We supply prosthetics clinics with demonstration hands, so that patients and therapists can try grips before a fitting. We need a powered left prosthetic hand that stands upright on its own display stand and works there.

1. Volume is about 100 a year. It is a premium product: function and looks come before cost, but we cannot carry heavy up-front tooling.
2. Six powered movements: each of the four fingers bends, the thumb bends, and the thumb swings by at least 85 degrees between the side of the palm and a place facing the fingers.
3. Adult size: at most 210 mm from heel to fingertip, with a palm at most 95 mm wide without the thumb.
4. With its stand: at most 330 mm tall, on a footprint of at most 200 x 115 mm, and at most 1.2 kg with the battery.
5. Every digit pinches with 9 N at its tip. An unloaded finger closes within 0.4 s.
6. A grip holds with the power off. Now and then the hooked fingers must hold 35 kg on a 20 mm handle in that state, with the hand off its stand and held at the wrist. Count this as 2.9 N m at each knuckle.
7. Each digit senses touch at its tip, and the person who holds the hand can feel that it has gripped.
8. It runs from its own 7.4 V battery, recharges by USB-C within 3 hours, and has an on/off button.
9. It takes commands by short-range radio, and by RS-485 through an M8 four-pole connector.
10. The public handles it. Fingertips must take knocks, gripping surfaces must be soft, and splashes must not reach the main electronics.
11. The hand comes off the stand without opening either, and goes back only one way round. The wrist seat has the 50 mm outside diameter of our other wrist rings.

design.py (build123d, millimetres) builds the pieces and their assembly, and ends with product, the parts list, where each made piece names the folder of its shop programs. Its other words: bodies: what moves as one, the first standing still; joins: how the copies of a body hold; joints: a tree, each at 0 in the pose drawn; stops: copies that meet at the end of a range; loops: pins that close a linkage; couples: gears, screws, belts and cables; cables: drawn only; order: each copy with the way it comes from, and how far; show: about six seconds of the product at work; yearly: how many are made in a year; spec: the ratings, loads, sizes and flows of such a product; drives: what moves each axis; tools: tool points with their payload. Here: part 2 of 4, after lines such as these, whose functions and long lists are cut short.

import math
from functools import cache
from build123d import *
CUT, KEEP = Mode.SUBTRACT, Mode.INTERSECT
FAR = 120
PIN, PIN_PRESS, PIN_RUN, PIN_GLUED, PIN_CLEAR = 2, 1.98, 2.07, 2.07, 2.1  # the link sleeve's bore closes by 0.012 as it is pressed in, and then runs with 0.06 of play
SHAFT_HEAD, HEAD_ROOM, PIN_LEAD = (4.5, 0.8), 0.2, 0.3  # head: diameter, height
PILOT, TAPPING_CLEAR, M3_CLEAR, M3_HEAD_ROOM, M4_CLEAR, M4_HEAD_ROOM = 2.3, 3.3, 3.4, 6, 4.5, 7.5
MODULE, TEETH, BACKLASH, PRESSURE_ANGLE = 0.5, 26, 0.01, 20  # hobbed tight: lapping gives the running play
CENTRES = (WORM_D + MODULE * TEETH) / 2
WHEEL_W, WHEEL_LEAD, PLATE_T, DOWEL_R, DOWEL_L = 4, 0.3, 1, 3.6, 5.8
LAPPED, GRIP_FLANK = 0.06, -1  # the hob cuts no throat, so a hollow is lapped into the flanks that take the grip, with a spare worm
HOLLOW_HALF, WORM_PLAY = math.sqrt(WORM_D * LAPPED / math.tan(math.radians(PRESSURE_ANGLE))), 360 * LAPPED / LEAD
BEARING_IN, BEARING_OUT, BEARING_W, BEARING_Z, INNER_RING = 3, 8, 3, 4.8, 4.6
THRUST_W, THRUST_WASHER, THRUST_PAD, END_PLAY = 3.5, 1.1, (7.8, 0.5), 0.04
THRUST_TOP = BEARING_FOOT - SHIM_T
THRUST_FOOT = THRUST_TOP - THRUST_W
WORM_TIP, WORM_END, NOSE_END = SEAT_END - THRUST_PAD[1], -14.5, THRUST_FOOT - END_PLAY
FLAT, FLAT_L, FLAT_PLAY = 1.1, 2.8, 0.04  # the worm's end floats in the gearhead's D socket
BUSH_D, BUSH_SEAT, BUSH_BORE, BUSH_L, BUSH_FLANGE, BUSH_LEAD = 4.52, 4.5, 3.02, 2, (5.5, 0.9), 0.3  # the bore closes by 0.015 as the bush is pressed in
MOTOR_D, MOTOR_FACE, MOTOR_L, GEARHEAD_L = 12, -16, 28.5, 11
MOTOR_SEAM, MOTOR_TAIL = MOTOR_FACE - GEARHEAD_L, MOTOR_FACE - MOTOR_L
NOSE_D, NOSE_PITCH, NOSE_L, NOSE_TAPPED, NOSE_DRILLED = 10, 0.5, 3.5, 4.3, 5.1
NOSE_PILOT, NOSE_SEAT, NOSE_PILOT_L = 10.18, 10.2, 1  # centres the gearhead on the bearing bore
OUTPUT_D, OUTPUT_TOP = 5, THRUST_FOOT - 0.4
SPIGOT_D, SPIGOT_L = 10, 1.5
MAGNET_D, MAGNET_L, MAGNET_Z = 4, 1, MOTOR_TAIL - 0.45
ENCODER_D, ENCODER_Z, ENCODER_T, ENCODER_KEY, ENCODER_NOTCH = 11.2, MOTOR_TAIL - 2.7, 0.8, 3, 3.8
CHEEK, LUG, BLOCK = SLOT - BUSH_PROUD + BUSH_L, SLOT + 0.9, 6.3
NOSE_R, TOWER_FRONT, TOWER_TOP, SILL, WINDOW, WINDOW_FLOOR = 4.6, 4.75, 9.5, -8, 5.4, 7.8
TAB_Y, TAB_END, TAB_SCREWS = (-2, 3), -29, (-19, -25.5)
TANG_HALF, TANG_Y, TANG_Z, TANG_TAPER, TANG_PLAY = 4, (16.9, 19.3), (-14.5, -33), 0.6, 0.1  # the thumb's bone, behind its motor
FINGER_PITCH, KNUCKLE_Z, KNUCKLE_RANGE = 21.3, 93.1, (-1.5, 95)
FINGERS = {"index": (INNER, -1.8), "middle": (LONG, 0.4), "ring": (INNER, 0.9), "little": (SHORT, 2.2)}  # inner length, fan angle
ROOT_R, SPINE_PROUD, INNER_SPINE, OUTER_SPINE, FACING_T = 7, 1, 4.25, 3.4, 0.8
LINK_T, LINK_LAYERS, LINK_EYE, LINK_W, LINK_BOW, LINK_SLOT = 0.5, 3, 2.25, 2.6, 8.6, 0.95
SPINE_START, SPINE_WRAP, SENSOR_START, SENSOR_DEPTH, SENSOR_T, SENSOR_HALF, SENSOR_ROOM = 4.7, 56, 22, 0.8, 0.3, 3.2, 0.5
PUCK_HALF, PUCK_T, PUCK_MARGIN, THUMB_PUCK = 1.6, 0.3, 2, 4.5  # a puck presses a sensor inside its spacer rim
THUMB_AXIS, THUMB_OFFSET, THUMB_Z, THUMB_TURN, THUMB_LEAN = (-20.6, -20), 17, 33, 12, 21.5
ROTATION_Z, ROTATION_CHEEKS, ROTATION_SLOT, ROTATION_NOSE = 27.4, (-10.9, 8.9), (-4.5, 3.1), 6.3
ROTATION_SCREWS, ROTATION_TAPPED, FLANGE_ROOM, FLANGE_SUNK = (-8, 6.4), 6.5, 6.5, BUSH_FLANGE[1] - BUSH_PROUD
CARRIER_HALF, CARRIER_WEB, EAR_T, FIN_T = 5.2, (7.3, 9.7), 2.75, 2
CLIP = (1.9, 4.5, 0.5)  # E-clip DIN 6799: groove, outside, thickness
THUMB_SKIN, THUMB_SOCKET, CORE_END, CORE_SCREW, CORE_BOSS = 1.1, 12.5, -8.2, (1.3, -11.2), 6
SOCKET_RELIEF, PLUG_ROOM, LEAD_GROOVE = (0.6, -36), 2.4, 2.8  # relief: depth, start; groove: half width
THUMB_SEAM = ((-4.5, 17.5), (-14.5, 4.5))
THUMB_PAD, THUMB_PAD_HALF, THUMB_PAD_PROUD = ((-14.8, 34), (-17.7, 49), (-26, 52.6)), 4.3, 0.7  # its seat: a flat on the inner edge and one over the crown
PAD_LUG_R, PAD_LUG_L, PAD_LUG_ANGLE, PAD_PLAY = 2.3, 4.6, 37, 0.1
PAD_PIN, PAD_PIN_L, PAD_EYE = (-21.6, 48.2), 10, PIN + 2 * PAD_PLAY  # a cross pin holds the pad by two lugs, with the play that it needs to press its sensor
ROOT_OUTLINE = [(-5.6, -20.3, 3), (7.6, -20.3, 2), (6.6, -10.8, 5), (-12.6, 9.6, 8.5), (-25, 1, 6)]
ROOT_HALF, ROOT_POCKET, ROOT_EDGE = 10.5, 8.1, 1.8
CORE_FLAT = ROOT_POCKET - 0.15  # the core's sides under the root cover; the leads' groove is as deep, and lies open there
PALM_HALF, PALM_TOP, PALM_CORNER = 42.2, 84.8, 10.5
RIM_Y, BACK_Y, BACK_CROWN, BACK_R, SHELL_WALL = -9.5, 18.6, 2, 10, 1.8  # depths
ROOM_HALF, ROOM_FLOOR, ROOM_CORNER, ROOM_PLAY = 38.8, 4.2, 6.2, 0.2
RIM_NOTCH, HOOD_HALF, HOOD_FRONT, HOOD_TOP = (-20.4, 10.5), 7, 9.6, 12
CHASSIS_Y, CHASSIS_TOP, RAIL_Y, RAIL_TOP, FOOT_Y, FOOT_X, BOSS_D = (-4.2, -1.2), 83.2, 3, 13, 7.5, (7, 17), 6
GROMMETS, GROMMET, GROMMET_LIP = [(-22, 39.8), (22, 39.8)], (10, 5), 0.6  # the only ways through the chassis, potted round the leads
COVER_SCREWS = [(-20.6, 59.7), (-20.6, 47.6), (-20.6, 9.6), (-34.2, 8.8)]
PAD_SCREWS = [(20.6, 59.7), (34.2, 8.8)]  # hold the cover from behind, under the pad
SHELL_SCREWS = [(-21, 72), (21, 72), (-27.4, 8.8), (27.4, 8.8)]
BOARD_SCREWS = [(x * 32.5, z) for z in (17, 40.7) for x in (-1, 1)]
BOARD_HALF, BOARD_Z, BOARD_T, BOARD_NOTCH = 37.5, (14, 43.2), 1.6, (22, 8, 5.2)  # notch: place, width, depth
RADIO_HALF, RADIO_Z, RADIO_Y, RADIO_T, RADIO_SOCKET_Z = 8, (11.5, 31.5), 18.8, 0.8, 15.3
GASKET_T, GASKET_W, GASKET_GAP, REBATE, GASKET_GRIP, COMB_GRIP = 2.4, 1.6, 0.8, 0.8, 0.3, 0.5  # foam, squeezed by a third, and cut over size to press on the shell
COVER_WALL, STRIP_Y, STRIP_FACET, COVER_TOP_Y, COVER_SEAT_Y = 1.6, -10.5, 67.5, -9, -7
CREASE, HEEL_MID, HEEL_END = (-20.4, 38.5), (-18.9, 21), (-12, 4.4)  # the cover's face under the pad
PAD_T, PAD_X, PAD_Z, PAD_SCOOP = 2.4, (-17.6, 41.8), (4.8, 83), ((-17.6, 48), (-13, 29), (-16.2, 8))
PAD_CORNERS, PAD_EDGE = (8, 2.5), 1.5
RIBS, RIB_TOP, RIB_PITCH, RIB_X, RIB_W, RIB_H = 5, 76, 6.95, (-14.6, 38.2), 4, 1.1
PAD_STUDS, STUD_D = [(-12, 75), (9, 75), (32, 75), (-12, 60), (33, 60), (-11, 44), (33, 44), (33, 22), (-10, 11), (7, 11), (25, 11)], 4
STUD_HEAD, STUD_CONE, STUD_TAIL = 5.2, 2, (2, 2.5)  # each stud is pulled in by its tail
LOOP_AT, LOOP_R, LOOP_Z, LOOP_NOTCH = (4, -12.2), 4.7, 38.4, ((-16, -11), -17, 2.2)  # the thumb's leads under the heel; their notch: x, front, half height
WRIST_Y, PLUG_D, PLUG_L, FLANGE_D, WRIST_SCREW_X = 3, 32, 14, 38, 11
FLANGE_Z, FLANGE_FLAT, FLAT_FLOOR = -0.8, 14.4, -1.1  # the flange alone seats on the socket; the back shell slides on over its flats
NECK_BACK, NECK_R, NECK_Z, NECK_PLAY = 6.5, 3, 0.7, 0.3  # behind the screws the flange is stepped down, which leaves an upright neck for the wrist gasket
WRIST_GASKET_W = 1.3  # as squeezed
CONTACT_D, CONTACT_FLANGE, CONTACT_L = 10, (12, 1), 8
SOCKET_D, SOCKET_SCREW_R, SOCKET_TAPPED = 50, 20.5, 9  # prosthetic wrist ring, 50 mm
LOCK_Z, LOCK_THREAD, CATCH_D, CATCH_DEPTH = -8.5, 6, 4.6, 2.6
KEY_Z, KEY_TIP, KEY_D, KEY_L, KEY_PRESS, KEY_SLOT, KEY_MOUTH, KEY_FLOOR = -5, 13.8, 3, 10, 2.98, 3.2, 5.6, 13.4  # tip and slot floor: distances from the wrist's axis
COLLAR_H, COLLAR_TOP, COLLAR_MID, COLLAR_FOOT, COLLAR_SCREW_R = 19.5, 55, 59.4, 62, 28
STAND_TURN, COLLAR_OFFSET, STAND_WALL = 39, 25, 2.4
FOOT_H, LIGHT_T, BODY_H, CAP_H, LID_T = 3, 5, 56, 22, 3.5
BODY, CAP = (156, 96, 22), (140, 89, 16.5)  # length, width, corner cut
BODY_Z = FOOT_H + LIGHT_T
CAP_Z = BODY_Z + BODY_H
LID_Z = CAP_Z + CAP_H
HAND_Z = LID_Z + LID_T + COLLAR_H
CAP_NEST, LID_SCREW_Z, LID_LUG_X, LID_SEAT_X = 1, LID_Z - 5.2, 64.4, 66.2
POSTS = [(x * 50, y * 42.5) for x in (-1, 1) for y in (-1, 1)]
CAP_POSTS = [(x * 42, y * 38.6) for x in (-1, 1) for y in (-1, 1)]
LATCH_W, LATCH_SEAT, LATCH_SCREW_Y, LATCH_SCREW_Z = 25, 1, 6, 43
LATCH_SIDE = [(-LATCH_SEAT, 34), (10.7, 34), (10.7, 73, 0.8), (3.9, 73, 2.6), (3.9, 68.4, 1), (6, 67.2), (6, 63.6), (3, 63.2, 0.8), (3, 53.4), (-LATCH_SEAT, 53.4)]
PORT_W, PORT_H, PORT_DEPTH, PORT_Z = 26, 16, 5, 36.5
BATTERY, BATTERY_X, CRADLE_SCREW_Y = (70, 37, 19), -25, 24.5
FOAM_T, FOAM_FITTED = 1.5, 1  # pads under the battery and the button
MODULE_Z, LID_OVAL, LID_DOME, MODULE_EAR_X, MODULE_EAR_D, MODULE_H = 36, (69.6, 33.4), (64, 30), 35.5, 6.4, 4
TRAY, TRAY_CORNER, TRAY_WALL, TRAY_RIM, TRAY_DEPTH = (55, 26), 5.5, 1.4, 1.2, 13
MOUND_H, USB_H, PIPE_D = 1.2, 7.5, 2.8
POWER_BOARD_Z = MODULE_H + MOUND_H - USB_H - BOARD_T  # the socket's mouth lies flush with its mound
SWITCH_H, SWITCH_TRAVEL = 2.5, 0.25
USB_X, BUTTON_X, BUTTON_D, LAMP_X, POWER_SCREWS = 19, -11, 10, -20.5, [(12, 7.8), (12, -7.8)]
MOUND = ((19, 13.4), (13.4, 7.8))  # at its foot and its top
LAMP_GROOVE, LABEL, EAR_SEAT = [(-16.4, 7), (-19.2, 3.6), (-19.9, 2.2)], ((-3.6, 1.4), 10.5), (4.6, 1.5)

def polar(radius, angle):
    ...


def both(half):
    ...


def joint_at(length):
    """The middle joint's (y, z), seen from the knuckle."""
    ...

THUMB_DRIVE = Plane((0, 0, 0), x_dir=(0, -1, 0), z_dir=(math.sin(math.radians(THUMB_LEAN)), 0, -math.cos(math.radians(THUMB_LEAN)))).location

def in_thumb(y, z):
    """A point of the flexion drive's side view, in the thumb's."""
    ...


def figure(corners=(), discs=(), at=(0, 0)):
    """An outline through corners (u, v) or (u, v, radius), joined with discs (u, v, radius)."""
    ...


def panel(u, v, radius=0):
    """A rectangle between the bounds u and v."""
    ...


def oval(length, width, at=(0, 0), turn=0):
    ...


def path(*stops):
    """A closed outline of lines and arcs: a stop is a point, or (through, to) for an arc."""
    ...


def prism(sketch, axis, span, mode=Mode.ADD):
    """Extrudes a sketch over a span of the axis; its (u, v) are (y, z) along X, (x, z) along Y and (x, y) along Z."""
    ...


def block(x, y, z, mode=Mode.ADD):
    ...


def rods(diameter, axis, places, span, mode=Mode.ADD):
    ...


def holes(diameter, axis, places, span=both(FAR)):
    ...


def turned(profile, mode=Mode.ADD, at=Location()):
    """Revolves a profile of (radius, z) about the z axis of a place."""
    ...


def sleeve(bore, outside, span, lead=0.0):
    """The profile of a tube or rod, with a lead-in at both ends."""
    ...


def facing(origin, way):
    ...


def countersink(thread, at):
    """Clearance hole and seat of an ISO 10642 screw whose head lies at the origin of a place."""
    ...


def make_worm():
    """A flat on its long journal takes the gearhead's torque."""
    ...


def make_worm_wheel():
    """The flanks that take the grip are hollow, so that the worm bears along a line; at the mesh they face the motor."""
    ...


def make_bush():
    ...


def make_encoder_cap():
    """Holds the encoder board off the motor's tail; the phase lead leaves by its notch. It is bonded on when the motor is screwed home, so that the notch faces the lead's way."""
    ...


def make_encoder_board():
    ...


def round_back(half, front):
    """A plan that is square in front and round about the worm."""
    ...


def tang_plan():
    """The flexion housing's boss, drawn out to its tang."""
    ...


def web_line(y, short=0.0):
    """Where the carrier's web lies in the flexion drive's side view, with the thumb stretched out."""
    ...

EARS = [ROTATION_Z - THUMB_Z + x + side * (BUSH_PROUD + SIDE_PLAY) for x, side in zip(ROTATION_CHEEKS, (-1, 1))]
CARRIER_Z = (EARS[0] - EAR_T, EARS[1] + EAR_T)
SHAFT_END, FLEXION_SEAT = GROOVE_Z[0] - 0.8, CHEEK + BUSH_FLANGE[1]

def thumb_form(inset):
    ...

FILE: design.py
def root_outline(grow=0.0):
    with BuildSketch() as sketch:
        add(figure(ROOT_OUTLINE))
        if grow:
            offset(amount=grow)
    return sketch.sketch


def drive_zone(corners):
    return figure([in_thumb(y, z) for y, z in corners])


def bare_zone():
    """The thumb's inner root, which the skin leaves bare."""
    (x0, z0), (x1, z1) = THUMB_SEAM
    return figure([(x0, z0), (x1, z1), (-25, -6), (-25, -30), (30, -30), (30, z0)])


def housing_room():
    prism(drive_zone([(-10, 0), (CENTRES, 0), (CENTRES, MOTOR_FACE - 0.1), (-10, MOTOR_FACE - 0.1)]), "Y", both(CHEEK + 0.1), CUT)


def thumb_pad_line(out):
    """The three corners of the thumb pad's seat, moved out by so much."""
    corners = [Vector(*corner) for corner in THUMB_PAD]
    low, high = (Vector(along.Y, -along.X).normalized() for along in (b - a for a, b in zip(corners, corners[1:])))
    return [tuple(corner + way * out)[:2] for corner, way in zip(corners, (low, (low + high) / (1 + low.dot(high)), high))]


def thumb_pad_band(near, far):
    return figure([*thumb_pad_line(near), *reversed(thumb_pad_line(far))])


def thumb_pad_window(out, grow=0.0):
    """All that lies outside the seat, between the pad's ends."""
    (x0, z0), bend, (x1, z1) = thumb_pad_line(out)
    return figure([(x0, z0 - grow), bend, (x1 - grow, z1), (x1 - grow, 70), (0, 70), (0, z0 - grow)])


def thumb_pad_room(out):
    prism(thumb_pad_window(out, 0.2), "Y", both(THUMB_PAD_HALF + PAD_PLAY), CUT)


def thumb_pad_lugs(play=0.0):
    """The pad's two lugs, one each side of the sensor; with play, their slots in the core."""
    r, length = PAD_LUG_R + play, PAD_LUG_L + play
    outline = Pos(*PAD_PIN) * Rot(0, 0, PAD_LUG_ANGLE) * figure([(0, -r), (length, -r), (length, r), (0, r)], [(0, 0, r)])
    with BuildPart() as lugs:
        for side in (-1, 1):
            prism(outline, "Y", (side * (SENSOR_HALF + PAD_PLAY - play), side * (THUMB_PAD_HALF + play)))
    return lugs.part


@cache
def make_thumb_core():
    """It sits on the flexion housing's boss and tang, and clears the motor all round."""
    screw, (relief, relief_start) = in_thumb(*CORE_SCREW), SOCKET_RELIEF
    r, shoulder, floor, tang_end = THUMB_SOCKET / 2, ENCODER_Z - 0.4, ENCODER_Z - ENCODER_T - PLUG_ROOM, TANG_Z[1] - 0.4
    with BuildPart() as core:
        add(thumb_form(0))
        prism(bare_zone(), "Y", both(FAR), KEEP)
        add(thumb_form(THUMB_SKIN))
        prism(drive_zone([(-40, CORE_END), (40, CORE_END), (40, 40), (-40, 40)]), "Y", both(FAR), CUT)
        for side in (-1, 1):
            prism(root_outline(0.2), "Y", (side * CORE_FLAT, side * FAR), CUT)
        prism(drive_zone([(-10, 0), (12, 0), (12, -13), (5, -15.2), (-10, -15.2)]), "Y", (CORE_FLAT, FAR), CUT)
        rods(CORE_BOSS, "Y", [screw], (CHEEK, CORE_FLAT))
        prism(figure([(-9, 9), (-2.2, 8.6), (8, -0.5, 6), (6.5, -8, 2), (1, -8), (-6, 2)]), "Y", (-CORE_FLAT, -CHEEK - 0.3))  # hides the joint from the front
        half = BUSH_FLANGE[0] / 2 + HEAD_ROOM
        prism(figure([in_thumb(y, z) for y, z in ((-half, 0), (half, 0), (half, 40), (-half, 40))], [(0, 0, half)]), "Y", (-FLEXION_SEAT - SHAFT_HEAD[1] - 0.1, 0), CUT)  # slides over the shaft's head
        prism(drive_zone([(17.6, 0), (17.6, -13.4), (40, -13.4), (40, 0)]), "Y", both(FAR), CUT)
        extrude(THUMB_DRIVE * Pos(0, 0, MOTOR_FACE) * offset(tang_plan(), TANG_PLAY, kind=Kind.INTERSECTION, mode=Mode.PRIVATE), -MOTOR_FACE, dir=THUMB_DRIVE.z_axis.direction, mode=CUT)
        front, back = TANG_Y[0] - TANG_PLAY, TANG_Y[1] + TANG_PLAY
        prism(drive_zone([(front, TANG_Z[0]), (back, TANG_Z[0]), (back - TANG_TAPER, tang_end), (front, tang_end)]), "Y", both(TANG_HALF + TANG_PLAY), CUT)
        for y, start in ((CENTRES, 0), (CENTRES - relief, relief_start)):
            turned([(0, start), (r - relief, start), (r, start - 3), (r, shoulder), (r - 1.8, floor), (0, floor)], CUT, THUMB_DRIVE * Pos(0, y, 0))
        housing_room()
        leads = figure([(0, 0), (-CORE_FLAT, 0), (-CORE_FLAT, MOTOR_TAIL), (0.8 - CORE_FLAT, shoulder), (1.8 - r, floor), (0, floor)])
        extrude(THUMB_DRIVE * Pos(0, CENTRES, 0) * (Plane.XZ * leads), LEAD_GROOVE, both=True, mode=CUT)  # way of the leads
        prism(thumb_pad_band(-1.5, 0), "Y", both(SENSOR_HALF))
        thumb_pad_room(0)
        add(thumb_pad_lugs(PAD_PLAY), mode=CUT)
        holes(PIN_PRESS, "Y", [PAD_PIN], (-PAD_PIN_L / 2, FAR))
        rods(2, "X", [(0, THUMB_PAD[1][1] - 4)], (-24, 0), CUT)  # way of the touch lead
        holes(2.7, "Y", [screw], (0, FAR))
    return core.part


@cache
def make_thumb_skin():
    with BuildPart() as skin:
        add(thumb_form(0))
        add(thumb_form(THUMB_SKIN), mode=CUT)
        prism(bare_zone(), "Y", both(FAR), CUT)
        prism(root_outline(0.2), "Y", both(FAR), CUT)
        prism(drive_zone([(-40, CORE_END), (40, CORE_END), (40, 40), (-40, 40)]), "Y", both(FAR), CUT)
        housing_room()
        thumb_pad_room(-1.5)
        holes(PAD_EYE, "Y", [PAD_PIN], (0, FAR))
    return skin.part


def make_thumb_sensor():
    """A pad of the film lies on each flat of the seat."""
    with BuildPart() as sensor:
        prism(thumb_pad_band(0, SENSOR_T), "Y", both(SENSOR_HALF))
    return sensor.part


def make_thumb_pad():
    """The pale strip on the thumb's inner edge and over its tip; it is pinned to the core, and two pucks only rest on the sensor."""
    film = thumb_pad_line(SENSOR_T + PAD_PLAY / 2)
    with BuildPart() as pad:
        add(thumb_form(-THUMB_PAD_PROUD))
        prism(thumb_pad_window(SENSOR_T + PUCK_T), "Y", both(THUMB_PAD_HALF), KEEP)
        for (x0, z0), (x1, z1) in zip(film, film[1:]):
            prism(Pos((x0 + x1) / 2, (z0 + z1) / 2) * Rot(0, 0, math.degrees(math.atan2(z1 - z0, x1 - x0))) * panel(both(THUMB_PUCK / 2), (-PUCK_T - 0.2, 0)), "Y", both(PUCK_HALF))
        add(thumb_pad_lugs())
        holes(PAD_EYE, "Y", [PAD_PIN])
    return pad.part


def make_thumb_facing():
    """Soft polyurethane sheet on the thumb's pad."""
    with BuildPart() as sheet:
        add(thumb_form(-THUMB_PAD_PROUD - FACING_T))
        prism(thumb_pad_window(SENSOR_T + PUCK_T), "Y", both(THUMB_PAD_HALF), KEEP)
        add(thumb_form(-THUMB_PAD_PROUD), mode=CUT)
    return sheet.part


def make_thumb_root_cover():
    swept, wall = lambda y: web_line(y, 0.6), CENTRES + CHEEK + 0.2
    with BuildPart() as cover:
        prism(root_outline(), "Y", both(ROOT_HALF))
        fillet(cover.faces().filter_by(Axis.Y).edges(), ROOT_EDGE)
        screw = in_thumb(*CORE_SCREW)
        prism(figure([(screw[0] - 2.5, screw[1] + 2.4), (-14, 2), (-6, -1), (screw[0] + 3.2, screw[1] - 1.4)], [(*screw, 3.5)]), "Y", (ROOT_POCKET, ROOT_HALF))
        prism(drive_zone([(-40, -40), (wall, -40), (wall, TOWER_TOP - 0.8), (wall - 1.1, TOWER_TOP + 0.4), (CENTRES + 0.5, TOWER_TOP + 0.9), swept(CENTRES + 0.5), swept(-40)]), "Y", both(CHEEK + 0.15), CUT)
        prism(drive_zone([(-40, -40), (17.8, -40), (17.8, -5), (6.5, -5), swept(6.5), swept(-40)]), "Y", both(ROOT_POCKET), CUT)
        prism(drive_zone([swept(-40), swept(40), (40, 40), (-40, 40)]), "Y", (-ROOT_POCKET, FAR), CUT)
        countersink(2.5, facing((screw[0], ROOT_HALF, screw[1]), (0, 1, 0)))
    return cover.part


# ---------------------------------------------------------------- palm

KNUCKLES = [Pos((k - 1.5) * FINGER_PITCH, 0, KNUCKLE_Z) * Rot(0, fan, 0) for k, (_, fan) in enumerate(FINGERS.values())]
ROTATION_DRIVE = Plane((*THUMB_AXIS, ROTATION_Z), x_dir=(0, 0, 1), z_dir=(-1, 0, 0)).location
TAB_SEATS = [knuckle * facing((0, CHASSIS_Y[0], z), (0, -1, 0)) for knuckle in KNUCKLES for z in TAB_SCREWS]
ROTATION_SEATS = [facing((THUMB_AXIS[0], CHASSIS_Y[1], ROTATION_Z + x), (0, 1, 0)) for x in ROTATION_SCREWS]
ROOM_BACK, ROOM_R, COMB_Z = BACK_Y - SHELL_WALL + 0.3, 7.4, CHASSIS_TOP + ROOM_PLAY - GASKET_T
LEAD_HOLE = (4.6, -5.4)  # where a finger's touch lead enters the palm


def palm_outline(inset, top=CHASSIS_TOP):
    """The front view of the room inside the back shell."""
    half, floor, radius = ROOM_HALF - inset, ROOM_FLOOR + inset, max(ROOM_CORNER - inset, 1)
    return figure([(-half, floor, radius), (half, floor, radius), (half, top), (-half, top)])


def gasket_inside():
    return palm_outline(ROOM_PLAY + GASKET_W, CHASSIS_TOP - GASKET_W)


def on_knuckle(knuckle, sketch):
    """A sketch of a finger's front view, in the palm's."""
    return Pos(knuckle.position.X, knuckle.position.Z) * Rot(0, 0, -knuckle.orientation.Y) * sketch


def make_chassis():
    with BuildPart() as chassis:
        prism(palm_outline(ROOM_PLAY), "Y", CHASSIS_Y)
        prism(palm_outline(ROOM_PLAY, RAIL_TOP), "Y", (CHASSIS_Y[1], RAIL_Y))
        for side in (-1, 1):
            prism(panel([side * x for x in FOOT_X], (ROOM_FLOOR + ROOM_PLAY, RAIL_TOP)), "Y", (RAIL_Y, FOOT_Y))
        block(both(FOOT_X[0]), (CHASSIS_Y[1], FAR), both(FAR), CUT)
        rods(BOSS_D, "Y", [*BOARD_SCREWS, *SHELL_SCREWS[:2], *COVER_SCREWS[:2], PAD_SCREWS[0]], (CHASSIS_Y[1], RAIL_Y))
        for x, z in BOARD_SCREWS[:2]:
            block((x - BOSS_D / 2, x + BOSS_D / 2), (CHASSIS_Y[1], RAIL_Y), (RAIL_TOP, z))
        for knuckle in KNUCKLES:
            prism(on_knuckle(knuckle, panel(both(BLOCK + 0.05), (TAB_END - 1.5, 0), 1.6)), "Y", (TAB_Y[0], FAR), CUT)
        for side in (-1, 1):
            block((side * (ROOM_HALF - 3), side * FAR), (TAB_Y[0], FAR), (KNUCKLE_Z + TAB_END - 1, FAR), CUT)
        with BuildPart(mode=CUT):
            block(both(FAR), (-FAR, CHASSIS_Y[0] + REBATE), both(FAR))
            prism(gasket_inside(), "Y", both(FAR), CUT)
        for place in GROMMETS:
            prism(oval(*GROMMET, place), "Y", both(FAR), CUT)
        holes(3, "Y", COVER_SCREWS + SHELL_SCREWS)
        holes(TAPPING_CLEAR, "Y", PAD_SCREWS)
        holes(2, "Y", BOARD_SCREWS)
        holes(4, "Z", [(side * WRIST_SCREW_X, WRIST_Y) for side in (-1, 1)], (0, RAIL_TOP))
        for seat in TAB_SEATS + ROTATION_SEATS:
            countersink(2.5, seat)
    return chassis.part


def make_gasket():
    """Squeezed between cover and chassis; its rim presses on the back shell and the wrist plug."""
    with BuildPart() as gasket:
        prism(palm_outline(-GASKET_GRIP), "Z", (0, GASKET_T))
        prism(gasket_inside(), "Z", both(FAR), CUT)
    return gasket.part


def make_knuckle_gasket():
    """A comb under the back shell's top, that closes round the four knuckle housings."""
    with BuildPart() as gasket:
        prism(shell_plan(ROOM_HALF + GASKET_GRIP, ROOM_BACK + COMB_GRIP, ROOM_R + COMB_GRIP), "Z", (0, GASKET_T))
        block(both(FAR), (-FAR, TAB_Y[0]), both(FAR), CUT)
        for knuckle in KNUCKLES:
            prism(Pos((knuckle * Pos(0, 0, COMB_Z + GASKET_T / 2 - KNUCKLE_Z)).position.X, 0) * round_back(BLOCK - COMB_GRIP, -5), "Z", both(FAR), CUT)
    return gasket.part


def heel_side(out, back):
    """The side view of the palm's raised face, moved out from the cover by so much."""
    crease, mid, end = ((y - out, z) for y, z in (CREASE, HEEL_MID, HEEL_END))
    return path((back, PALM_TOP), (COVER_TOP_Y - out, PALM_TOP), crease, (mid, end), (back, end[1]))


def heel_front(inset=0.0):
    """The front view of the raised face, scooped out beside the thumb."""
    top, mid, low = ((x + inset, z) for x, z in PAD_SCOOP)
    return path((top[0], FAR), top, (mid, low), (low[0], -FAR), (FAR, -FAR), (FAR, FAR))


@cache
def heel_form(out, inset):
    with BuildPart() as form:
        prism(heel_side(out, 0), "X", both(FAR))
        prism(heel_front(inset), "Y", both(FAR), KEEP)
    return form.part


@cache
def cover_form(wall):
    """The palm cover's outside, or with a wall the room in it."""
    back = CHASSIS_Y[0] - GASKET_GAP + wall
    with BuildPart() as form:
        prism(figure([(back, 0), (back, PALM_TOP), (COVER_TOP_Y + wall, PALM_TOP), (STRIP_Y + wall, STRIP_FACET), (STRIP_Y + wall, 0)]), "X", both(FAR))
        add(heel_form(-wall * 1.05, wall))
        block(both(FAR), (back, FAR), both(FAR), CUT)
        prism(palm_outline(ROOM_PLAY + wall * 1.2, CHASSIS_TOP - 1.2 * wall if wall else PALM_TOP), "Y", both(FAR), KEEP)
    return form.part


def wrist_neck(grow=0.0, front=-FAR):
    """The plan of the wrist plug's flats and the upright back that joins them."""
    half, back, radius = FLANGE_FLAT + grow, WRIST_Y + NECK_BACK + grow, NECK_R + grow
    return figure([(-half, front), (half, front), (half, back, radius), (-half, back, radius)])


def wrist_room(top):
    """Cuts the room of the wrist plug's flange."""
    prism(figure(discs=[(0, WRIST_Y, FLANGE_D / 2 + NECK_PLAY)]) & panel(both(FLANGE_FLAT + NECK_PLAY), both(FAR)), "Z", (-1, top), CUT)


def make_wrist_gasket():
    """Lies in a rebate in the back shell's floor and presses round the wrist plug's neck; the main gasket closes over its two ends."""
    with BuildPart() as gasket:
        prism(wrist_neck(WRIST_GASKET_W, CHASSIS_Y[0]), "Z", (0, GASKET_T))
        prism(wrist_neck(-COMB_GRIP), "Z", both(FAR), CUT)
    return gasket.part


def make_palm_cover():
    back = CHASSIS_Y[0] - GASKET_GAP
    with BuildPart() as cover:
        add(cover_form(0))
        add(cover_form(COVER_WALL), mode=CUT)
        with BuildPart(mode=Mode.ADD):
            rods(8.4, "Y", COVER_SCREWS + PAD_SCREWS, (-FAR, back))
            add(cover_form(0.5), mode=KEEP)
        rods(5.2, "Y", COVER_SCREWS + PAD_SCREWS, (back, CHASSIS_Y[0]))
        block(both(ROOM_HALF - ROOM_PLAY), (back, TAB_Y[0] - 0.3), (CHASSIS_TOP + 0.2, PALM_TOP))
        block((RIM_NOTCH[0] + 0.2, RIM_NOTCH[1] - 0.2), (STRIP_Y, back), (1.2, ROOM_FLOOR + 1))
        wrist_room(PLUG_TOP)
        holes(M3_CLEAR, "Y", COVER_SCREWS)
        holes(M3_HEAD_ROOM, "Y", COVER_SCREWS, (-FAR, COVER_SEAT_Y))
        holes(PILOT, "Y", PAD_SCREWS, (RAIL_Y - 14, FAR))
        holes(STUD_D + 0.1, "Y", PAD_STUDS)
        x = THUMB_AXIS[0]
        block((x - TOWER_TOP - 0.3, x + ROTATION_NOSE + 0.3), both(FAR), (THUMB_Z + EARS[0] - 0.1, THUMB_Z + CARRIER_Z[1] + 0.25), CUT)
        across, front, half = LOOP_NOTCH
        block(across, (front, FAR), (LOOP_Z - half, LOOP_Z + half), CUT)
        block((x, x + 12), (THUMB_AXIS[1] + CENTRES - BLOCK - 0.3, FAR), (ROTATION_Z - BLOCK - 0.3, ROTATION_Z + BLOCK + 0.3), CUT)
        for x in [(knuckle * Pos(*LEAD_HOLE, SILL)).position.X for knuckle in KNUCKLES]:  # each lead fills its groove, and the gasket closes over it
            block((x - 0.45, x + 0.45), (LEAD_HOLE[1] - 0.4, FAR), (CHASSIS_TOP - 3, FAR), CUT)
    return cover.part


def cover_face(z):
    """The y of the cover's raised face at a height."""
    return (heel_side(0, 0) & panel(both(FAR), (z, z + 0.01))).bounding_box().min.X


def make_palm_pad():
    """Its studs are pulled through the cover on the bench, and hold it along its edges."""
    slope = (COVER_TOP_Y - CREASE[0]) / (PALM_TOP - CREASE[1])
    face_y = lambda z: CREASE[0] - PAD_T + slope * (z - CREASE[1])
    with BuildPart() as pad:
        prism(heel_side(PAD_T, 0), "X", both(FAR))
        prism(figure([(-30, PAD_Z[0]), (PAD_X[1], PAD_Z[0], PAD_CORNERS[0]), (PAD_X[1], PAD_Z[1], PAD_CORNERS[1]), (-30, PAD_Z[1])]), "Y", both(FAR), KEEP)
        rim = pad.edges().filter_by(lambda edge: edge.bounding_box().max.Y < RIM_Y and edge.center().X > 0)
        fillet([edge for edge in rim if math.dist((edge.center().Y, edge.center().Z), (CREASE[0] - PAD_T, CREASE[1])) > 1], PAD_EDGE)
        prism(heel_front(), "Y", both(FAR), KEEP)
        block(both(FAR), (RIM_Y - 0.1, FAR), both(FAR), CUT)
        with BuildPart(mode=CUT):
            prism(heel_side(0, 0), "X", both(FAR))
            prism(palm_outline(ROOM_PLAY, PALM_TOP), "Y", both(FAR), KEEP)
        for rib in range(RIBS):
            z = RIB_TOP - rib * RIB_PITCH
            radius = (RIB_W**2 / 4 + RIB_H**2) / (2 * RIB_H)
            centre = Plane((0, face_y(z), z), x_dir=(0, slope, 1), z_dir=(1, 0, 0)).location * Pos(0, RIB_H - radius, 0)
            ends = (RIB_X[0] + RIB_W / 2, RIB_X[1] - RIB_W / 2)
            with BuildPart(mode=Mode.ADD):
                turned(path((0, ends[0] - radius), ((radius * 0.6, ends[0] - radius * 0.8), (radius, ends[0])), (radius, ends[1]), ((radius * 0.6, ends[1] + radius * 0.8), (0, ends[1] + radius))), at=centre * Rot(0, 0, -90))
                prism(heel_side(PAD_T - 0.5, 0), "X", both(FAR), CUT)
        for x, z in PAD_STUDS:
            # The cover slopes, so that the head starts behind the deeper side of its hole
            faces = [cover_face(z + side * STUD_HEAD / 2) for side in (-1, 1)]
            root, neck = cover_face(z) - PAD_T / 2, max(faces) + 1.05 * COVER_WALL
            cone, (tail, tail_length) = neck + STUD_CONE, STUD_TAIL
            turned([(0, root), (STUD_D / 2, root), (STUD_D / 2, neck), (STUD_HEAD / 2, neck), (STUD_HEAD / 2, neck + 0.4), (tail / 2, cone), (tail / 2, cone + tail_length), (0, cone + tail_length)], at=facing((x, 0, z), (0, 1, 0)))
    return pad.part


def shell_plan(half, back, radius):
    """A crowned back between two upright sides."""
    with BuildSketch() as plan:
        add(path((half, -30), (half, back - 0.7), ((0, back + BACK_CROWN), (-half, back - 0.7)), (-half, -30)))
        fillet(plan.vertices().group_by(Axis.Y)[-1], radius)
    return plan.sketch


@cache
def shell_form(half, back, radius, floor, corner):
    """The shell's plan, rounded under the heel."""
    with BuildPart() as form:
        prism(shell_plan(half, back, radius), "Z", (floor, PALM_TOP))
        fillet([edge for edge in form.faces().sort_by(Axis.Z)[0].edges() if edge.center().Y > -29], corner)
    return form.part


@cache
def hood_form(wall):
    """A knuckle of the back shell, over a worm's tower."""
    with BuildPart() as form:
        prism(figure([(0, -16), (BACK_Y - 1.2 - wall, -16), (BACK_Y - 1.6 - wall, HOOD_TOP - wall, 4.4 - wall), (0, HOOD_TOP - wall)]), "X", both(HOOD_HALF - wall))
        fillet([edge for edge in form.faces().filter_by(Axis.X).edges() if edge.center().Y > 1 and edge.center().Z > -15], 2.2 - wall)
        block(both(FAR), (-FAR, HOOD_FRONT - wall), both(FAR), CUT)
    return form.part


def radio_outline(grow=0.0):
    return panel(both(RADIO_HALF + grow), (RADIO_Z[0] - grow, RADIO_Z[1] + grow), 1 + grow)


def make_radio_board():
    with BuildPart() as board:
        prism(radio_outline(), "Z", (0, RADIO_T))
    return board.part

def make_back_shell():
    with BuildPart() as shell:
        add(shell_form(PALM_HALF, BACK_Y, BACK_R + 0.6, 0, PALM_CORNER))
        block(both(FAR), (-FAR, RIM_Y - 0.3), both(FAR), CUT)
        fillet([edge for edge in shell.faces().sort_by(Axis.Y)[0].edges() if edge.center().Z < PALM_TOP - 1], 2.2)
        block(both(FAR), (-FAR, RIM_Y), both(FAR), CUT)
        prism(figure([(RIM_Y, STRIP_FACET), (RIM_Y + COVER_TOP_Y - STRIP_Y, PALM_TOP), (RIM_Y, PALM_TOP)]), "X", (-FAR, 0), CUT)  # the rim follows the cover's facet
        with BuildPart(mode=CUT):
            add(shell_form(ROOM_HALF, ROOM_BACK, ROOM_R, ROOM_FLOOR, ROOM_CORNER))
            block(both(FAR), (TAB_Y[0] - 0.1, FAR), (CHASSIS_TOP + 0.2, FAR), CUT)
            rods(7.8, "Y", SHELL_SCREWS, (RAIL_Y, FAR), CUT)
        block(both(ROOM_HALF), (-FAR, RAIL_Y), (ROOM_FLOOR + ROOM_CORNER, RAIL_TOP + 1), CUT)
        for knuckle in KNUCKLES:
            with BuildPart(mode=Mode.ADD):
                add(knuckle * hood_form(0))
                block(both(FAR), both(FAR), (-FAR, PALM_TOP - 0.5), CUT)
            add(knuckle * hood_form(1.4), mode=CUT)
            extrude(knuckle * Pos(0, 0, MOTOR_FACE) * round_back(BLOCK + 0.3, -5), SILL - MOTOR_FACE + 0.3, dir=(knuckle * Pos(0, 0, 1)).position - knuckle.position, mode=CUT)
        wrist_room(NECK_Z + NECK_PLAY)
        prism(wrist_neck(NECK_PLAY), "Z", (-1, PLUG_TOP), CUT)
        prism(wrist_neck(WRIST_GASKET_W, CHASSIS_Y[0]), "Z", (PLUG_TOP - GASKET_T, PLUG_TOP), CUT)
        prism(radio_outline(1.4), "Y", (RADIO_Y - RADIO_T, ROOM_BACK + BACK_CROWN + 0.2))
        prism(radio_outline(0.2), "Y", (0, RADIO_Y), CUT)
        block(RIM_NOTCH, (-FAR, CHASSIS_Y[0]), (-1, ROOM_FLOOR + 1), CUT)
        holes(M3_CLEAR, "Y", SHELL_SCREWS, (0, FAR))
        holes(M3_HEAD_ROOM, "Y", SHELL_SCREWS, (RAIL_Y + 2, FAR))
    return shell.part


def control_outline():
    """The control board seen from the back of the hand; the leads from the grommets pass its notches."""
    place, width, depth = BOARD_NOTCH
    low, high = BOARD_Z
    notch = lambda x: [(x + width / 2, high), (x + width / 2, high - depth, 1), (x - width / 2, high - depth, 1), (x - width / 2, high)]
    return figure([(-BOARD_HALF, low, 1), (BOARD_HALF, low, 1), (BOARD_HALF, high, 1), *notch(place), *notch(-place), (-BOARD_HALF, high, 1)])


def make_control_board():
    with BuildPart() as board:
        prism(control_outline(), "Z", (0, BOARD_T))
        holes(2.2, "Z", BOARD_SCREWS)
    return board.part


# ---------------------------------------------------------------- wrist

PLUG_TOP = ROOM_FLOOR + ROOM_PLAY
SOCKET_FLOOR = -PLUG_L - 0.4
CONTACT_Z = (SOCKET_FLOOR - PLUG_L) / 2  # where the contacts meet; each is pressed on to the shoulder under its flange
CONTACT_BORE, CONTACT_SEAT = CONTACT_D / 2 + 0.02, (CONTACT_FLANGE[0] + HEAD_ROOM) / 2
PLUG_SHOULDER, SOCKET_SHOULDER = CONTACT_Z + CONTACT_FLANGE[1], CONTACT_Z - CONTACT_FLANGE[1]
PLUG_OUTSIDE = [(PLUG_D / 2 - 1.02, -PLUG_L), (PLUG_D / 2 - 0.02, 1 - PLUG_L), (PLUG_D / 2 - 0.02, FLANGE_Z), (FLANGE_D / 2, FLANGE_Z), (FLANGE_D / 2, 1.2), (FLANGE_D / 2 - 3.2, PLUG_TOP)]
PLUG_INSIDE = [(CONTACT_BORE, PLUG_TOP), (CONTACT_BORE, PLUG_SHOULDER), (CONTACT_SEAT, PLUG_SHOULDER), (CONTACT_SEAT, -PLUG_L)]
SOCKET_OUTSIDE = [(SOCKET_D / 2 - 0.5, -COLLAR_H), (SOCKET_D / 2, 0.5 - COLLAR_H), (SOCKET_D / 2, FLANGE_Z - 0.5), (SOCKET_D / 2 - 0.5, FLANGE_Z)]
SOCKET_INSIDE = [(PLUG_D / 2 + 0.8, FLANGE_Z), (PLUG_D / 2, FLANGE_Z - 0.8), (PLUG_D / 2, SOCKET_FLOOR), (CONTACT_SEAT, SOCKET_FLOOR), (CONTACT_SEAT, SOCKET_SHOULDER), (CONTACT_BORE, SOCKET_SHOULDER), (CONTACT_BORE, -COLLAR_H)]
WRIST_SEAT_Z = -2.4
SOCKET_SCREWS = [polar(SOCKET_SCREW_R, 30 + 120 * k) for k in range(3)]
COLLAR_SCREWS = [polar(COLLAR_SCREW_R, 30 + 120 * k) for k in range(3)]


def make_wrist_plug():
    screws = [(side * WRIST_SCREW_X, 0) for side in (-1, 1)]
    with BuildPart() as plug:
        turned(PLUG_OUTSIDE + PLUG_INSIDE)
        for side in (-1, 1):
            block((side * FLANGE_FLAT, side * FAR), both(FAR), (FLAT_FLOOR, FAR), CUT)
        prism(panel(both(FAR), (0, FAR)) - Pos(0, -WRIST_Y) * wrist_neck(), "Z", (NECK_Z, FAR), CUT)
        mouth, half, end = KEY_MOUTH / 2, KEY_SLOT / 2, KEY_Z + 0.4
        flare = mouth - half - PLUG_L
        prism(figure([(-mouth, -PLUG_L), (mouth, -PLUG_L), (half, flare), (half, end), (-half, end), (-half, flare)], [(0, end, half)]), "Y", (-FAR, -KEY_FLOOR), CUT)  # the only way past the key
        holes(M4_CLEAR, "Z", screws)
        holes(M4_HEAD_ROOM, "Z", screws, (-FAR, WRIST_SEAT_Z))
        holes(CATCH_D, "Y", [(0, LOCK_Z)], (PLUG_D / 2 - CATCH_DEPTH, FAR))
    return plug.part


def make_wrist_socket():
    with BuildPart() as socket:
        turned(SOCKET_OUTSIDE + SOCKET_INSIDE)
        holes(KEY_PRESS, "Y", [(0, KEY_Z)], (-FAR, 0))
        holes(4, "Z", SOCKET_SCREWS, (-COLLAR_H, SOCKET_TAPPED - COLLAR_H))
        holes(LOCK_THREAD, "Y", [(0, LOCK_Z)], (0, FAR))
    return socket.part


def make_collar():
    bore, top = SOCKET_D / 2 + 0.2, -0.5
    with BuildPart() as collar:
        turned(path((bore + 0.5, -COLLAR_H), (COLLAR_FOOT / 2, -COLLAR_H), ((COLLAR_MID / 2, -COLLAR_H / 2), (COLLAR_TOP / 2, top)), (bore, top), (bore, 0.5 - COLLAR_H)))
        holes(1.8, "Z", COLLAR_SCREWS, (-COLLAR_H, 7.5 - COLLAR_H))
        holes(LOCK_THREAD + 1, "Y", [(0, LOCK_Z)], (0, FAR))
    return collar.part


# ---------------------------------------------------------------- stand

ON_LID = Pos(COLLAR_OFFSET, 0, 0) * Rot(0, 0, -STAND_TURN)
PORT = Plane((BODY[0] / 2 - BODY[2] / 2, BODY[2] / 2 - BODY[1] / 2, PORT_Z), x_dir=(1, 1, 0), z_dir=(1, -1, 0)).location
POWER_MODULE = Plane((0, BODY[1] / 2, MODULE_Z), x_dir=(-1, 0, 0), z_dir=(0, 1, 0)).location
LATCH_WALL = BODY[0] / 2 - STAND_WALL - LATCH_SEAT


def octagon(sizes, inset=0.0):
    length, width, cut = sizes
    x, y, cut = length / 2 - inset, width / 2 - inset, cut - inset * (2 - math.sqrt(2))
    return figure([(x, y - cut), (x - cut, y), (cut - x, y), (-x, y - cut), (-x, cut - y), (cut - x, -y), (x - cut, -y), (x, cut - y)])


def tray_outline(inset=0.0):
    """Round at the socket's end, square at the button's."""
    end, half, corner = TRAY[0] / 2 - inset, TRAY[1] / 2 - inset, TRAY_CORNER - inset
    return figure([(end - half, -half), (end - half, half), (-end, half, corner), (-end, -half, corner)], [(end - half, 0, half)])


def on_lid(places):
    return [tuple((ON_LID * Pos(*place)).position)[:2] for place in places]


def make_lid():
    with BuildPart() as lid:
        prism(octagon(CAP), "Z", (LID_Z, LID_Z + LID_T))
        chamfer(lid.edges().filter_by(Plane.XY), 0.4)
        prism(octagon(CAP, STAND_WALL + 0.3), "Z", (LID_Z - 2, LID_Z))
        prism(octagon(CAP, STAND_WALL + 2.1), "Z", (LID_Z - 2, LID_Z), CUT)
        rods(COLLAR_FOOT + 2, "Z", on_lid([(0, 0)]), (LID_Z - 2, LID_Z))
        for side in (-1, 1):
            block((side * (LID_LUG_X - 9), side * LID_LUG_X), both(5), (LID_SCREW_Z - 4, LID_Z))
            block((side * LID_LUG_X, side * FAR), both(5.5), (0, LID_Z), CUT)
        holes(PILOT, "X", [(0, LID_SCREW_Z)], (LID_LUG_X - 9, FAR))
        holes(PILOT, "X", [(0, LID_SCREW_Z)], (-FAR, 9 - LID_LUG_X))
        holes(CONTACT_D + 4, "Z", on_lid([(0, 0)]))
        holes(M4_CLEAR, "Z", on_lid(SOCKET_SCREWS))
        holes(2.6, "Z", on_lid(COLLAR_SCREWS))
    return lid.part


def make_pedestal_cap():
    with BuildPart() as cap:
        prism(octagon(CAP), "Z", (CAP_Z - CAP_NEST, LID_Z))
        prism(octagon(CAP, STAND_WALL), "Z", both(FAR), CUT)
        for x, y in CAP_POSTS:
            block((x - 3.5, x + 3.5), (y - math.copysign(3.5, y), y + math.copysign(4, y)), (CAP_Z, LID_Z - 2.4))
        for side in (-1, 1):
            block((side * (LID_LUG_X + 0.2), side * (CAP[0] / 2 - 1)), both(5), (CAP_Z, LID_Z))
            holes(M3_HEAD_ROOM, "X", [(0, LID_SCREW_Z)], (side * LID_SEAT_X, side * FAR))
        holes(TAPPING_CLEAR, "X", [(0, LID_SCREW_Z)])
        holes(PILOT, "Z", CAP_POSTS, (CAP_Z, CAP_Z + 9))
    return cap.part


def make_pedestal_body():
    deck = CAP_Z - STAND_WALL - CAP_NEST
    with BuildPart() as body:
        prism(octagon(BODY), "Z", (BODY_Z, CAP_Z))
        chamfer(body.faces().sort_by(Axis.Z)[-1].edges(), 0.8)
        prism(octagon(BODY, STAND_WALL), "Z", (0, deck), CUT)
        prism(octagon(CAP, 11.5), "Z", both(FAR), CUT)
        with BuildPart(mode=CUT):
            prism(octagon(CAP, -0.2), "Z", (CAP_Z - CAP_NEST, FAR))
            prism(octagon(CAP, STAND_WALL + 0.2), "Z", both(FAR), CUT)
        for x, y in POSTS:
            block((x - 3.5, x + 3.5), (y - math.copysign(3.5, y), y + math.copysign(4, y)), (BODY_Z, deck))
        holes(PILOT, "Z", POSTS, (BODY_Z, BODY_Z + 10))
        holes(TAPPING_CLEAR, "Z", CAP_POSTS)
        for side in (-1, 1):
            block((side * LATCH_WALL, side * (BODY[0] / 2 - 1.5)), both(LATCH_W / 2 + 2.5), (BODY_Z, deck))
            block((side * (BODY[0] / 2 - LATCH_SEAT), side * FAR), both(LATCH_W / 2 + 0.15), (0, LATCH_SIDE[-1][1]), CUT)
            rods(8, "Y", [(side * MODULE_EAR_X, MODULE_Z)], (BODY[1] / 2 - 7, BODY[1] / 2 - 1))
        holes(TAPPING_CLEAR, "X", [(y, LATCH_SCREW_Z) for y in both(LATCH_SCREW_Y)])
        holes(1.8, "Y", [(x, MODULE_Z) for x in both(MODULE_EAR_X)], (0, FAR))
        prism(Pos(0, MODULE_Z) * Rot(0, 0, 180) * tray_outline(-0.3), "Y", (0, FAR), CUT)
        extrude(PORT * Pos(0, 0, -1) * panel(both(PORT_W / 2 + 2), (-PORT_H / 2 - 2, deck - PORT_Z)), PORT_DEPTH + 1, dir=(-1, 1, 0))
        extrude(PORT * panel(both(PORT_W / 2), both(PORT_H / 2)), PORT_DEPTH, dir=(-1, 1, 0), mode=CUT)
        turned(sleeve(0, 8.3, (-12, 0)), CUT, PORT)
    return body.part


def make_side_latch():
    """A fixed, hooked block at each end of the stand."""
    with BuildPart() as latch:
        prism(figure(LATCH_SIDE), "Y", both(LATCH_W / 2))
        holes(PILOT, "X", [(y, LATCH_SCREW_Z) for y in both(LATCH_SCREW_Y)], (-FAR, 7.5))
    return latch.part


CRADLE_SCREWS = [(BATTERY_X, y) for y in both(CRADLE_SCREW_Y)]


def make_light_plate():
    with BuildPart() as plate:
        prism(octagon(BODY, -0.5), "Z", (0, LIGHT_T))
        holes(TAPPING_CLEAR + 0.3, "Z", POSTS + CRADLE_SCREWS)
    return plate.part


def make_battery_cradle():
    length, width, height = *BATTERY[:2], BATTERY[2] + FOAM_FITTED
    with BuildPart() as cradle:
        prism(panel(both(length / 2 + 1.9), both(width / 2 + 1.9), 2), "Z", (0, height + 1.8))
        prism(oval(2 * CRADLE_SCREW_Y + 7, 7, turn=90), "Z", (0, height + 1.8))
        block(both(length / 2 + 0.3), both(width / 2 + 0.3), (0, height), CUT)
        for side in (-1, 1):
            prism(panel((side * 6, side * (length / 2 - 6)), both(width / 2 - 5), 3), "Z", both(FAR), CUT)
        block((0, FAR), both(5), (0, height - 5), CUT)  # way of the battery's lead
        holes(PILOT, "Z", [(0, y) for y in both(CRADLE_SCREW_Y)], (0, 10))
    return cradle.part


def make_module_cover():
    with BuildPart() as cover:
        prism(oval(*LID_DOME), "Z", (0, MODULE_H))
        fillet(cover.faces().sort_by(Axis.Z)[-1].edges(), 1.5)
        prism(oval(*LID_OVAL), "Z", (0, 2))
        rods(MODULE_EAR_D, "Z", [(x, 0) for x in both(MODULE_EAR_X)], (0, 2))
        loft([Pos(0, 0, MODULE_H + rise) * oval(*size, (USB_X, 0), 90) for rise, size in zip((0, MOUND_H), MOUND)])
        for rise, radius in ((MOUND_H, 3), (0, 8)):
            fillet([edge for edge in cover.edges().filter_by_position(Axis.Z, MODULE_H + rise - 0.01, MODULE_H + rise + 0.01) if math.dist(tuple(edge.center())[:2], (USB_X, 0)) < MOUND[0][0] / 2 + 0.1], radius)
        prism(panel(LABEL[0], both(LABEL[1]), 0.6), "Z", (MODULE_H - 0.2, FAR), CUT)
        strokes = [((x0, side * y0), (x1, side * y1)) for side in (-1, 1) for (x0, y0), (x1, y1) in zip(LAMP_GROOVE, LAMP_GROOVE[1:])] + [((LAMP_X - 2.4, 0), (LAMP_X - 4.6, 0))]
        for (x0, y0), (x1, y1) in strokes:
            prism(oval(math.hypot(x1 - x0, y1 - y0) + 0.8, 0.8, ((x0 + x1) / 2, (y0 + y1) / 2), math.degrees(math.atan2(y1 - y0, x1 - x0))), "Z", (MODULE_H - 0.3, FAR), CUT)
        holes(EAR_SEAT[0], "Z", [(x, 0) for x in both(MODULE_EAR_X)], (EAR_SEAT[1], FAR))
        prism(tray_outline(-TRAY_RIM - 0.2), "Z", (0, TRAY_RIM), CUT)
        prism(tray_outline(TRAY_WALL), "Z", (0, MODULE_H - 1.6), CUT)
        prism(Pos(USB_X, 0) * panel(both(2.1), both(4.9), 1.2), "Z", both(FAR), CUT)  # USB-C receptacle
        holes(BUTTON_D + 0.5, "Z", [(BUTTON_X, 0)])
        holes(PIPE_D, "Z", [(LAMP_X, 0)])
        holes(2.6, "Z", [(x, 0) for x in both(MODULE_EAR_X)])
    return cover.part


def make_module_tray():
    with BuildPart() as tray:
        prism(tray_outline(), "Z", (-TRAY_DEPTH, 0))
        prism(tray_outline(-TRAY_RIM), "Z", (0, TRAY_RIM))
        prism(tray_outline(TRAY_WALL), "Z", (POWER_BOARD_Z, FAR), CUT)
        prism(tray_outline(TRAY_WALL + 1.1), "Z", (TRAY_WALL - TRAY_DEPTH, FAR), CUT)
        rods(6, "Z", POWER_SCREWS, (-TRAY_DEPTH, POWER_BOARD_Z))
        prism(panel((-20, 7), both(8), 3), "Z", both(FAR), CUT)  # way of the plugs
        holes(1.8, "Z", POWER_SCREWS)
    return tray.part


def make_power_board():
    with BuildPart() as board:
        prism(tray_outline(TRAY_WALL + 0.3), "Z", (0, BOARD_T))
        holes(2.4, "Z", POWER_SCREWS)
    return board.part


SWITCH_TOP = POWER_BOARD_Z + BOARD_T + SWITCH_H


def make_power_button():
    """Its face lies just under the cover's. A foam pad holds its flange against the cover, and takes up the printer's scatter over the switch."""
    inside, foot, flange = MODULE_H - 1.6, SWITCH_TOP + FOAM_FITTED, BUTTON_D / 2 + 1.2
    with BuildPart() as button:
        turned([(0, foot), (flange - 0.3, foot), (flange, foot + 0.3), (flange, inside), (BUTTON_D / 2, inside), (BUTTON_D / 2, MODULE_H - 0.1, 0.5), (0, MODULE_H - 0.1)])
    return button.part


# ---------------------------------------------------------------- bought parts


def make_round(profile):
    with BuildPart() as part:
        turned(profile)
    return part.part


def make_brick(length, width, height, radius=0):
    with BuildPart() as part:
        prism(panel(both(length / 2), both(width / 2), radius), "Z", (0, height))
    return part.part


def hexagon(across):
    return figure([polar(across / math.sqrt(3), 60 * k) for k in range(6)])


def make_cap_screw(thread, length):
    head, key = {2: (3.8, 1.5), 3: (5.5, 2.5), 4: (7, 3)}[thread]
    with BuildPart() as screw:
        turned([(0, -length), (0.38 * thread, -length), (thread / 2, 0.12 * thread - length), (thread / 2, 0), (head / 2, 0), (head / 2, 0.9 * thread), (head / 2 - 0.08 * thread, thread), (0, thread)])
        prism(hexagon(key), "Z", (0.45 * thread, thread), CUT)
    return screw.part


def make_countersunk_screw(thread, length):
    with BuildPart() as screw:
        turned([(0, -length), (0.4 * thread, -length), (thread / 2, 0.1 * thread - length), (thread / 2, -0.62 * thread), (1.12 * thread, 0), (0, 0)])
        prism(hexagon(1.5), "Z", (-1.1, 0), CUT)
    return screw.part


def make_tapping_screw(thread, length):
    head, height = 1.9 * thread, 0.83 * thread
    with BuildPart() as screw:
        turned([(0, -length), (0.1 * thread, -length), (thread / 2, 0.8 * thread - length), (thread / 2, 0), (head / 2, 0), (head / 2, 0.58 * height), (head / 3, height), (0, height)])
        for x, y in ((0.5, 0.12), (0.12, 0.5)):
            block(both(x * thread), both(y * thread), (height / 2, height), CUT)
    return screw.part


def make_pin(diameter, length):
    return make_round(sleeve(0, diameter, (0, length), diameter / 10))


def make_clip():
    groove, outside, thickness = CLIP
    with BuildPart() as clip:
        turned(sleeve(groove, outside, (0, thickness)))
        block(both(0.42 * groove), (0, FAR), both(FAR), CUT)
    return clip.part


def make_gearhead():
    """The case of a planetary gearhead; it is screwed home on its shoulder, and its nose backs the thrust bearing."""
    r, pilot_end, thread_end, bore = MOTOR_D / 2, MOTOR_FACE + NOSE_PILOT_L, MOTOR_FACE + NOSE_L, OUTPUT_D / 2 + 0.05
    nose = [(bore, NOSE_END), (3.95, NOSE_END), (3.95, thread_end), (NOSE_D / 2, thread_end), (NOSE_D / 2, pilot_end), (NOSE_PILOT / 2, pilot_end), (NOSE_PILOT / 2, MOTOR_FACE), (r, MOTOR_FACE)]
    return make_round(nose + [(r, MOTOR_SEAM + 0.3), (r - 0.3, MOTOR_SEAM), (3, MOTOR_SEAM), (3, MOTOR_SEAM + 3), (1.7, MOTOR_SEAM + 3), (1.7, MOTOR_SEAM + 5.8), (bore, MOTOR_SEAM + 5.8)])


def make_gearhead_output():
    r = BEARING_IN / 2 + FLAT_PLAY
    with BuildPart() as output:
        turned(sleeve(0, OUTPUT_D, (MOTOR_SEAM + 6, OUTPUT_TOP), 0.2))
        prism(figure(discs=[(0, 0, r)]) & panel((-r, FLAT + FLAT_PLAY), both(r)), "Z", (WORM_END - 0.5, 0), CUT)
    return output.part


def make_thrust_ring():
    """The thrust bearing's shaft washer with its balls."""
    washer, balls = THRUST_TOP - THRUST_WASHER, THRUST_FOOT + THRUST_WASHER
    return make_round([(BEARING_IN / 2, THRUST_TOP), (3.9, THRUST_TOP), (3.9, washer), (3.5, washer), (3.5, balls), (2, balls), (2, washer), (BEARING_IN / 2, washer)])


def make_gearhead_pinion():
    return make_round(sleeve(1.48, 3.3, (MOTOR_SEAM + 3.2, MOTOR_SEAM + 5.7)))


def make_motor():
    r = MOTOR_D / 2
    return make_round([(0.78, MOTOR_SEAM + 2.5), (3, MOTOR_SEAM + 2.5), (3, MOTOR_SEAM), (r - 0.3, MOTOR_SEAM), (r, MOTOR_SEAM - 0.3), (r, MOTOR_TAIL + SPIGOT_L), (SPIGOT_D / 2, MOTOR_TAIL + SPIGOT_L), (SPIGOT_D / 2, MOTOR_TAIL), (0.78, MOTOR_TAIL)])


def make_motor_rotor():
    return make_round([(0, MOTOR_SEAM + 5.7), (0.75, MOTOR_SEAM + 5.7), (0.75, MOTOR_TAIL - 0.15), (MAGNET_D / 2, MOTOR_TAIL - 0.15), (MAGNET_D / 2, MAGNET_Z), (0, MAGNET_Z)])


def make_lock_screw():
    """Its dog enters the plug's catch, and bears on its floor at z = 0."""
    with BuildPart() as screw:
        turned([(0, 0), (1.7, 0), (2, 0.3), (2, 3), (2.4, 3), (LOCK_THREAD / 2, 3.6), (LOCK_THREAD / 2, 12), (0, 12)])
        prism(hexagon(3), "Z", (8.5, 12), CUT)
    return screw.part


def make_contacts():
    """Either half of the wrist's contacts; its face lies at z = 0."""
    r, (flange, thickness) = CONTACT_D / 2, CONTACT_FLANGE
    return make_round([(0, 0), (flange / 2, 0), (flange / 2, thickness), (r, thickness), (r, CONTACT_L - 0.3), (r - 0.3, CONTACT_L), (0, CONTACT_L)])


def make_data_socket():
    return make_round([(0, -9), (4, -9), (4, 0), (5.5, 0), (5.5, 2), (4, 2), (4, 4.6), (2.8, 4.6), (2.8, 1), (0, 1)])


def make_socket_nut():
    with BuildPart() as nut:
        prism(hexagon(13), "Z", (0, 4))
        holes(8, "Z", [(0, 0)])
    return nut.part


def make_grommet():
    grown = lambda by: oval(*(size + 2 * by for size in GROMMET))
    with BuildPart() as grommet:
        prism(grown(GROMMET_LIP), "Y", (CHASSIS_Y[0] - GROMMET_LIP, CHASSIS_Y[1] + GROMMET_LIP))
        prism(grown(1), "Y", CHASSIS_Y, CUT)
        prism(grown(0), "Y", CHASSIS_Y)
        prism(grown(-GROMMET_LIP), "Y", both(FAR), CUT)
    return grommet.part


def make_light_pipe():
    ribs = PIPE_D / 2 + 0.02
    return make_round([(0, -4.5), (ribs - 0.2, -4.5), (ribs, -4.2), (ribs, 0), (1.7, 0), (1.2, 0.4), (0, 0.4)])


def make_tact_switch():
    with BuildPart() as switch:
        block(both(2.1), both(1.6), (0, 1.8))
        holes(2.3, "Z", [(0, 0)], (SWITCH_H - 1.2 - SWITCH_TRAVEL, FAR))
    return switch.part


# ---------------------------------------------------------------- places

HAND = Pos(0, 0, HAND_Z)
WRIST = HAND * Pos(0, WRIST_Y, 0)
STAND = Pos(0, WRIST_Y, 0) * Rot(0, 0, STAND_TURN) * Pos(-COLLAR_OFFSET, 0, 0)
POWER = STAND * POWER_MODULE
THUMB = HAND * Pos(*THUMB_AXIS, THUMB_Z) * Rot(0, 0, THUMB_TURN) * Pos(-THUMB_OFFSET, 0, 0)
ROOTS = [HAND * knuckle for knuckle in KNUCKLES]
LENGTHS = [length for length, _ in FINGERS.values()]
TIPS = [root * Pos(0, *joint_at(length)) for root, length in zip(ROOTS, LENGTHS)]
DRIVES = [*ROOTS, HAND * ROTATION_DRIVE, THUMB * THUMB_DRIVE]
WHEEL_ANGLES = [0, 0, 0, 0, THUMB_TURN, 90 - THUMB_LEAN]
MOTORS = [drive * Pos(0, CENTRES, 0) for drive in DRIVES]
ENCODERS = [motor * Rot(0, 0, turn) for motor, turn in zip(MOTORS, (180, 180, 0, 0, 180, 0))]
ALONG_X = Plane((0, 0, 0), x_dir=(0, 0, 1), z_dir=(1, 0, 0)).location
WHEELS = [drive * Rot(angle, 0, 0) * ALONG_X for drive, angle in zip(DRIVES, WHEEL_ANGLES)]
WORMS = [motor * Rot(0, 0, 90 - TEETH * angle + GRIP_FLANK * WORM_PLAY / 3) for motor, angle in zip(MOTORS, WHEEL_ANGLES)]  # each stands within its play
BUSH_X = [both(CHEEK)] * 4 + [(ROTATION_CHEEKS[0] + FLANGE_SUNK, ROTATION_CHEEKS[1] - FLANGE_SUNK), both(CHEEK)]
DOWEL_Z = [-DOWEL_L / 2] * 4 + [-WHEEL_W / 2 - FIN_T, -DOWEL_L / 2]
LAYERS = [Plane.YZ.offset((layer - LINK_LAYERS / 2) * LINK_T).location for layer in range(LINK_LAYERS)]
FRONT, BACK, UP, DOWN = (0, -1, 0), (0, 1, 0), (0, 0, 1), (0, 0, -1)
CONTROL = HAND * Plane((0, RAIL_Y, 0), x_dir=(-1, 0, 0), z_dir=BACK).location
ENDS = [STAND * Rot(0, 0, turn) for turn in (0, 180)]


def outward(x, y=0, z=0):
    """The seat of a head or flange on either side of a joint."""
    return facing((x, y, z), (x, 0, 0))


if __name__ == "__main__":
    worm, wheel, bush, encoder_cap, encoder_board = make_worm(), make_worm_wheel(), make_bush(), make_encoder_cap(), make_encoder_board()
    motor_case, rotor, gearhead, output, pinion = make_motor(), make_motor_rotor(), make_gearhead(), make_gearhead_output(), make_gearhead_pinion()
    inner_ring, outer_ring = make_round(sleeve(BEARING_IN, INNER_RING, (0, BEARING_W))), make_round(sleeve(INNER_RING + 0.06, BEARING_OUT, (0, BEARING_W), 0.15))
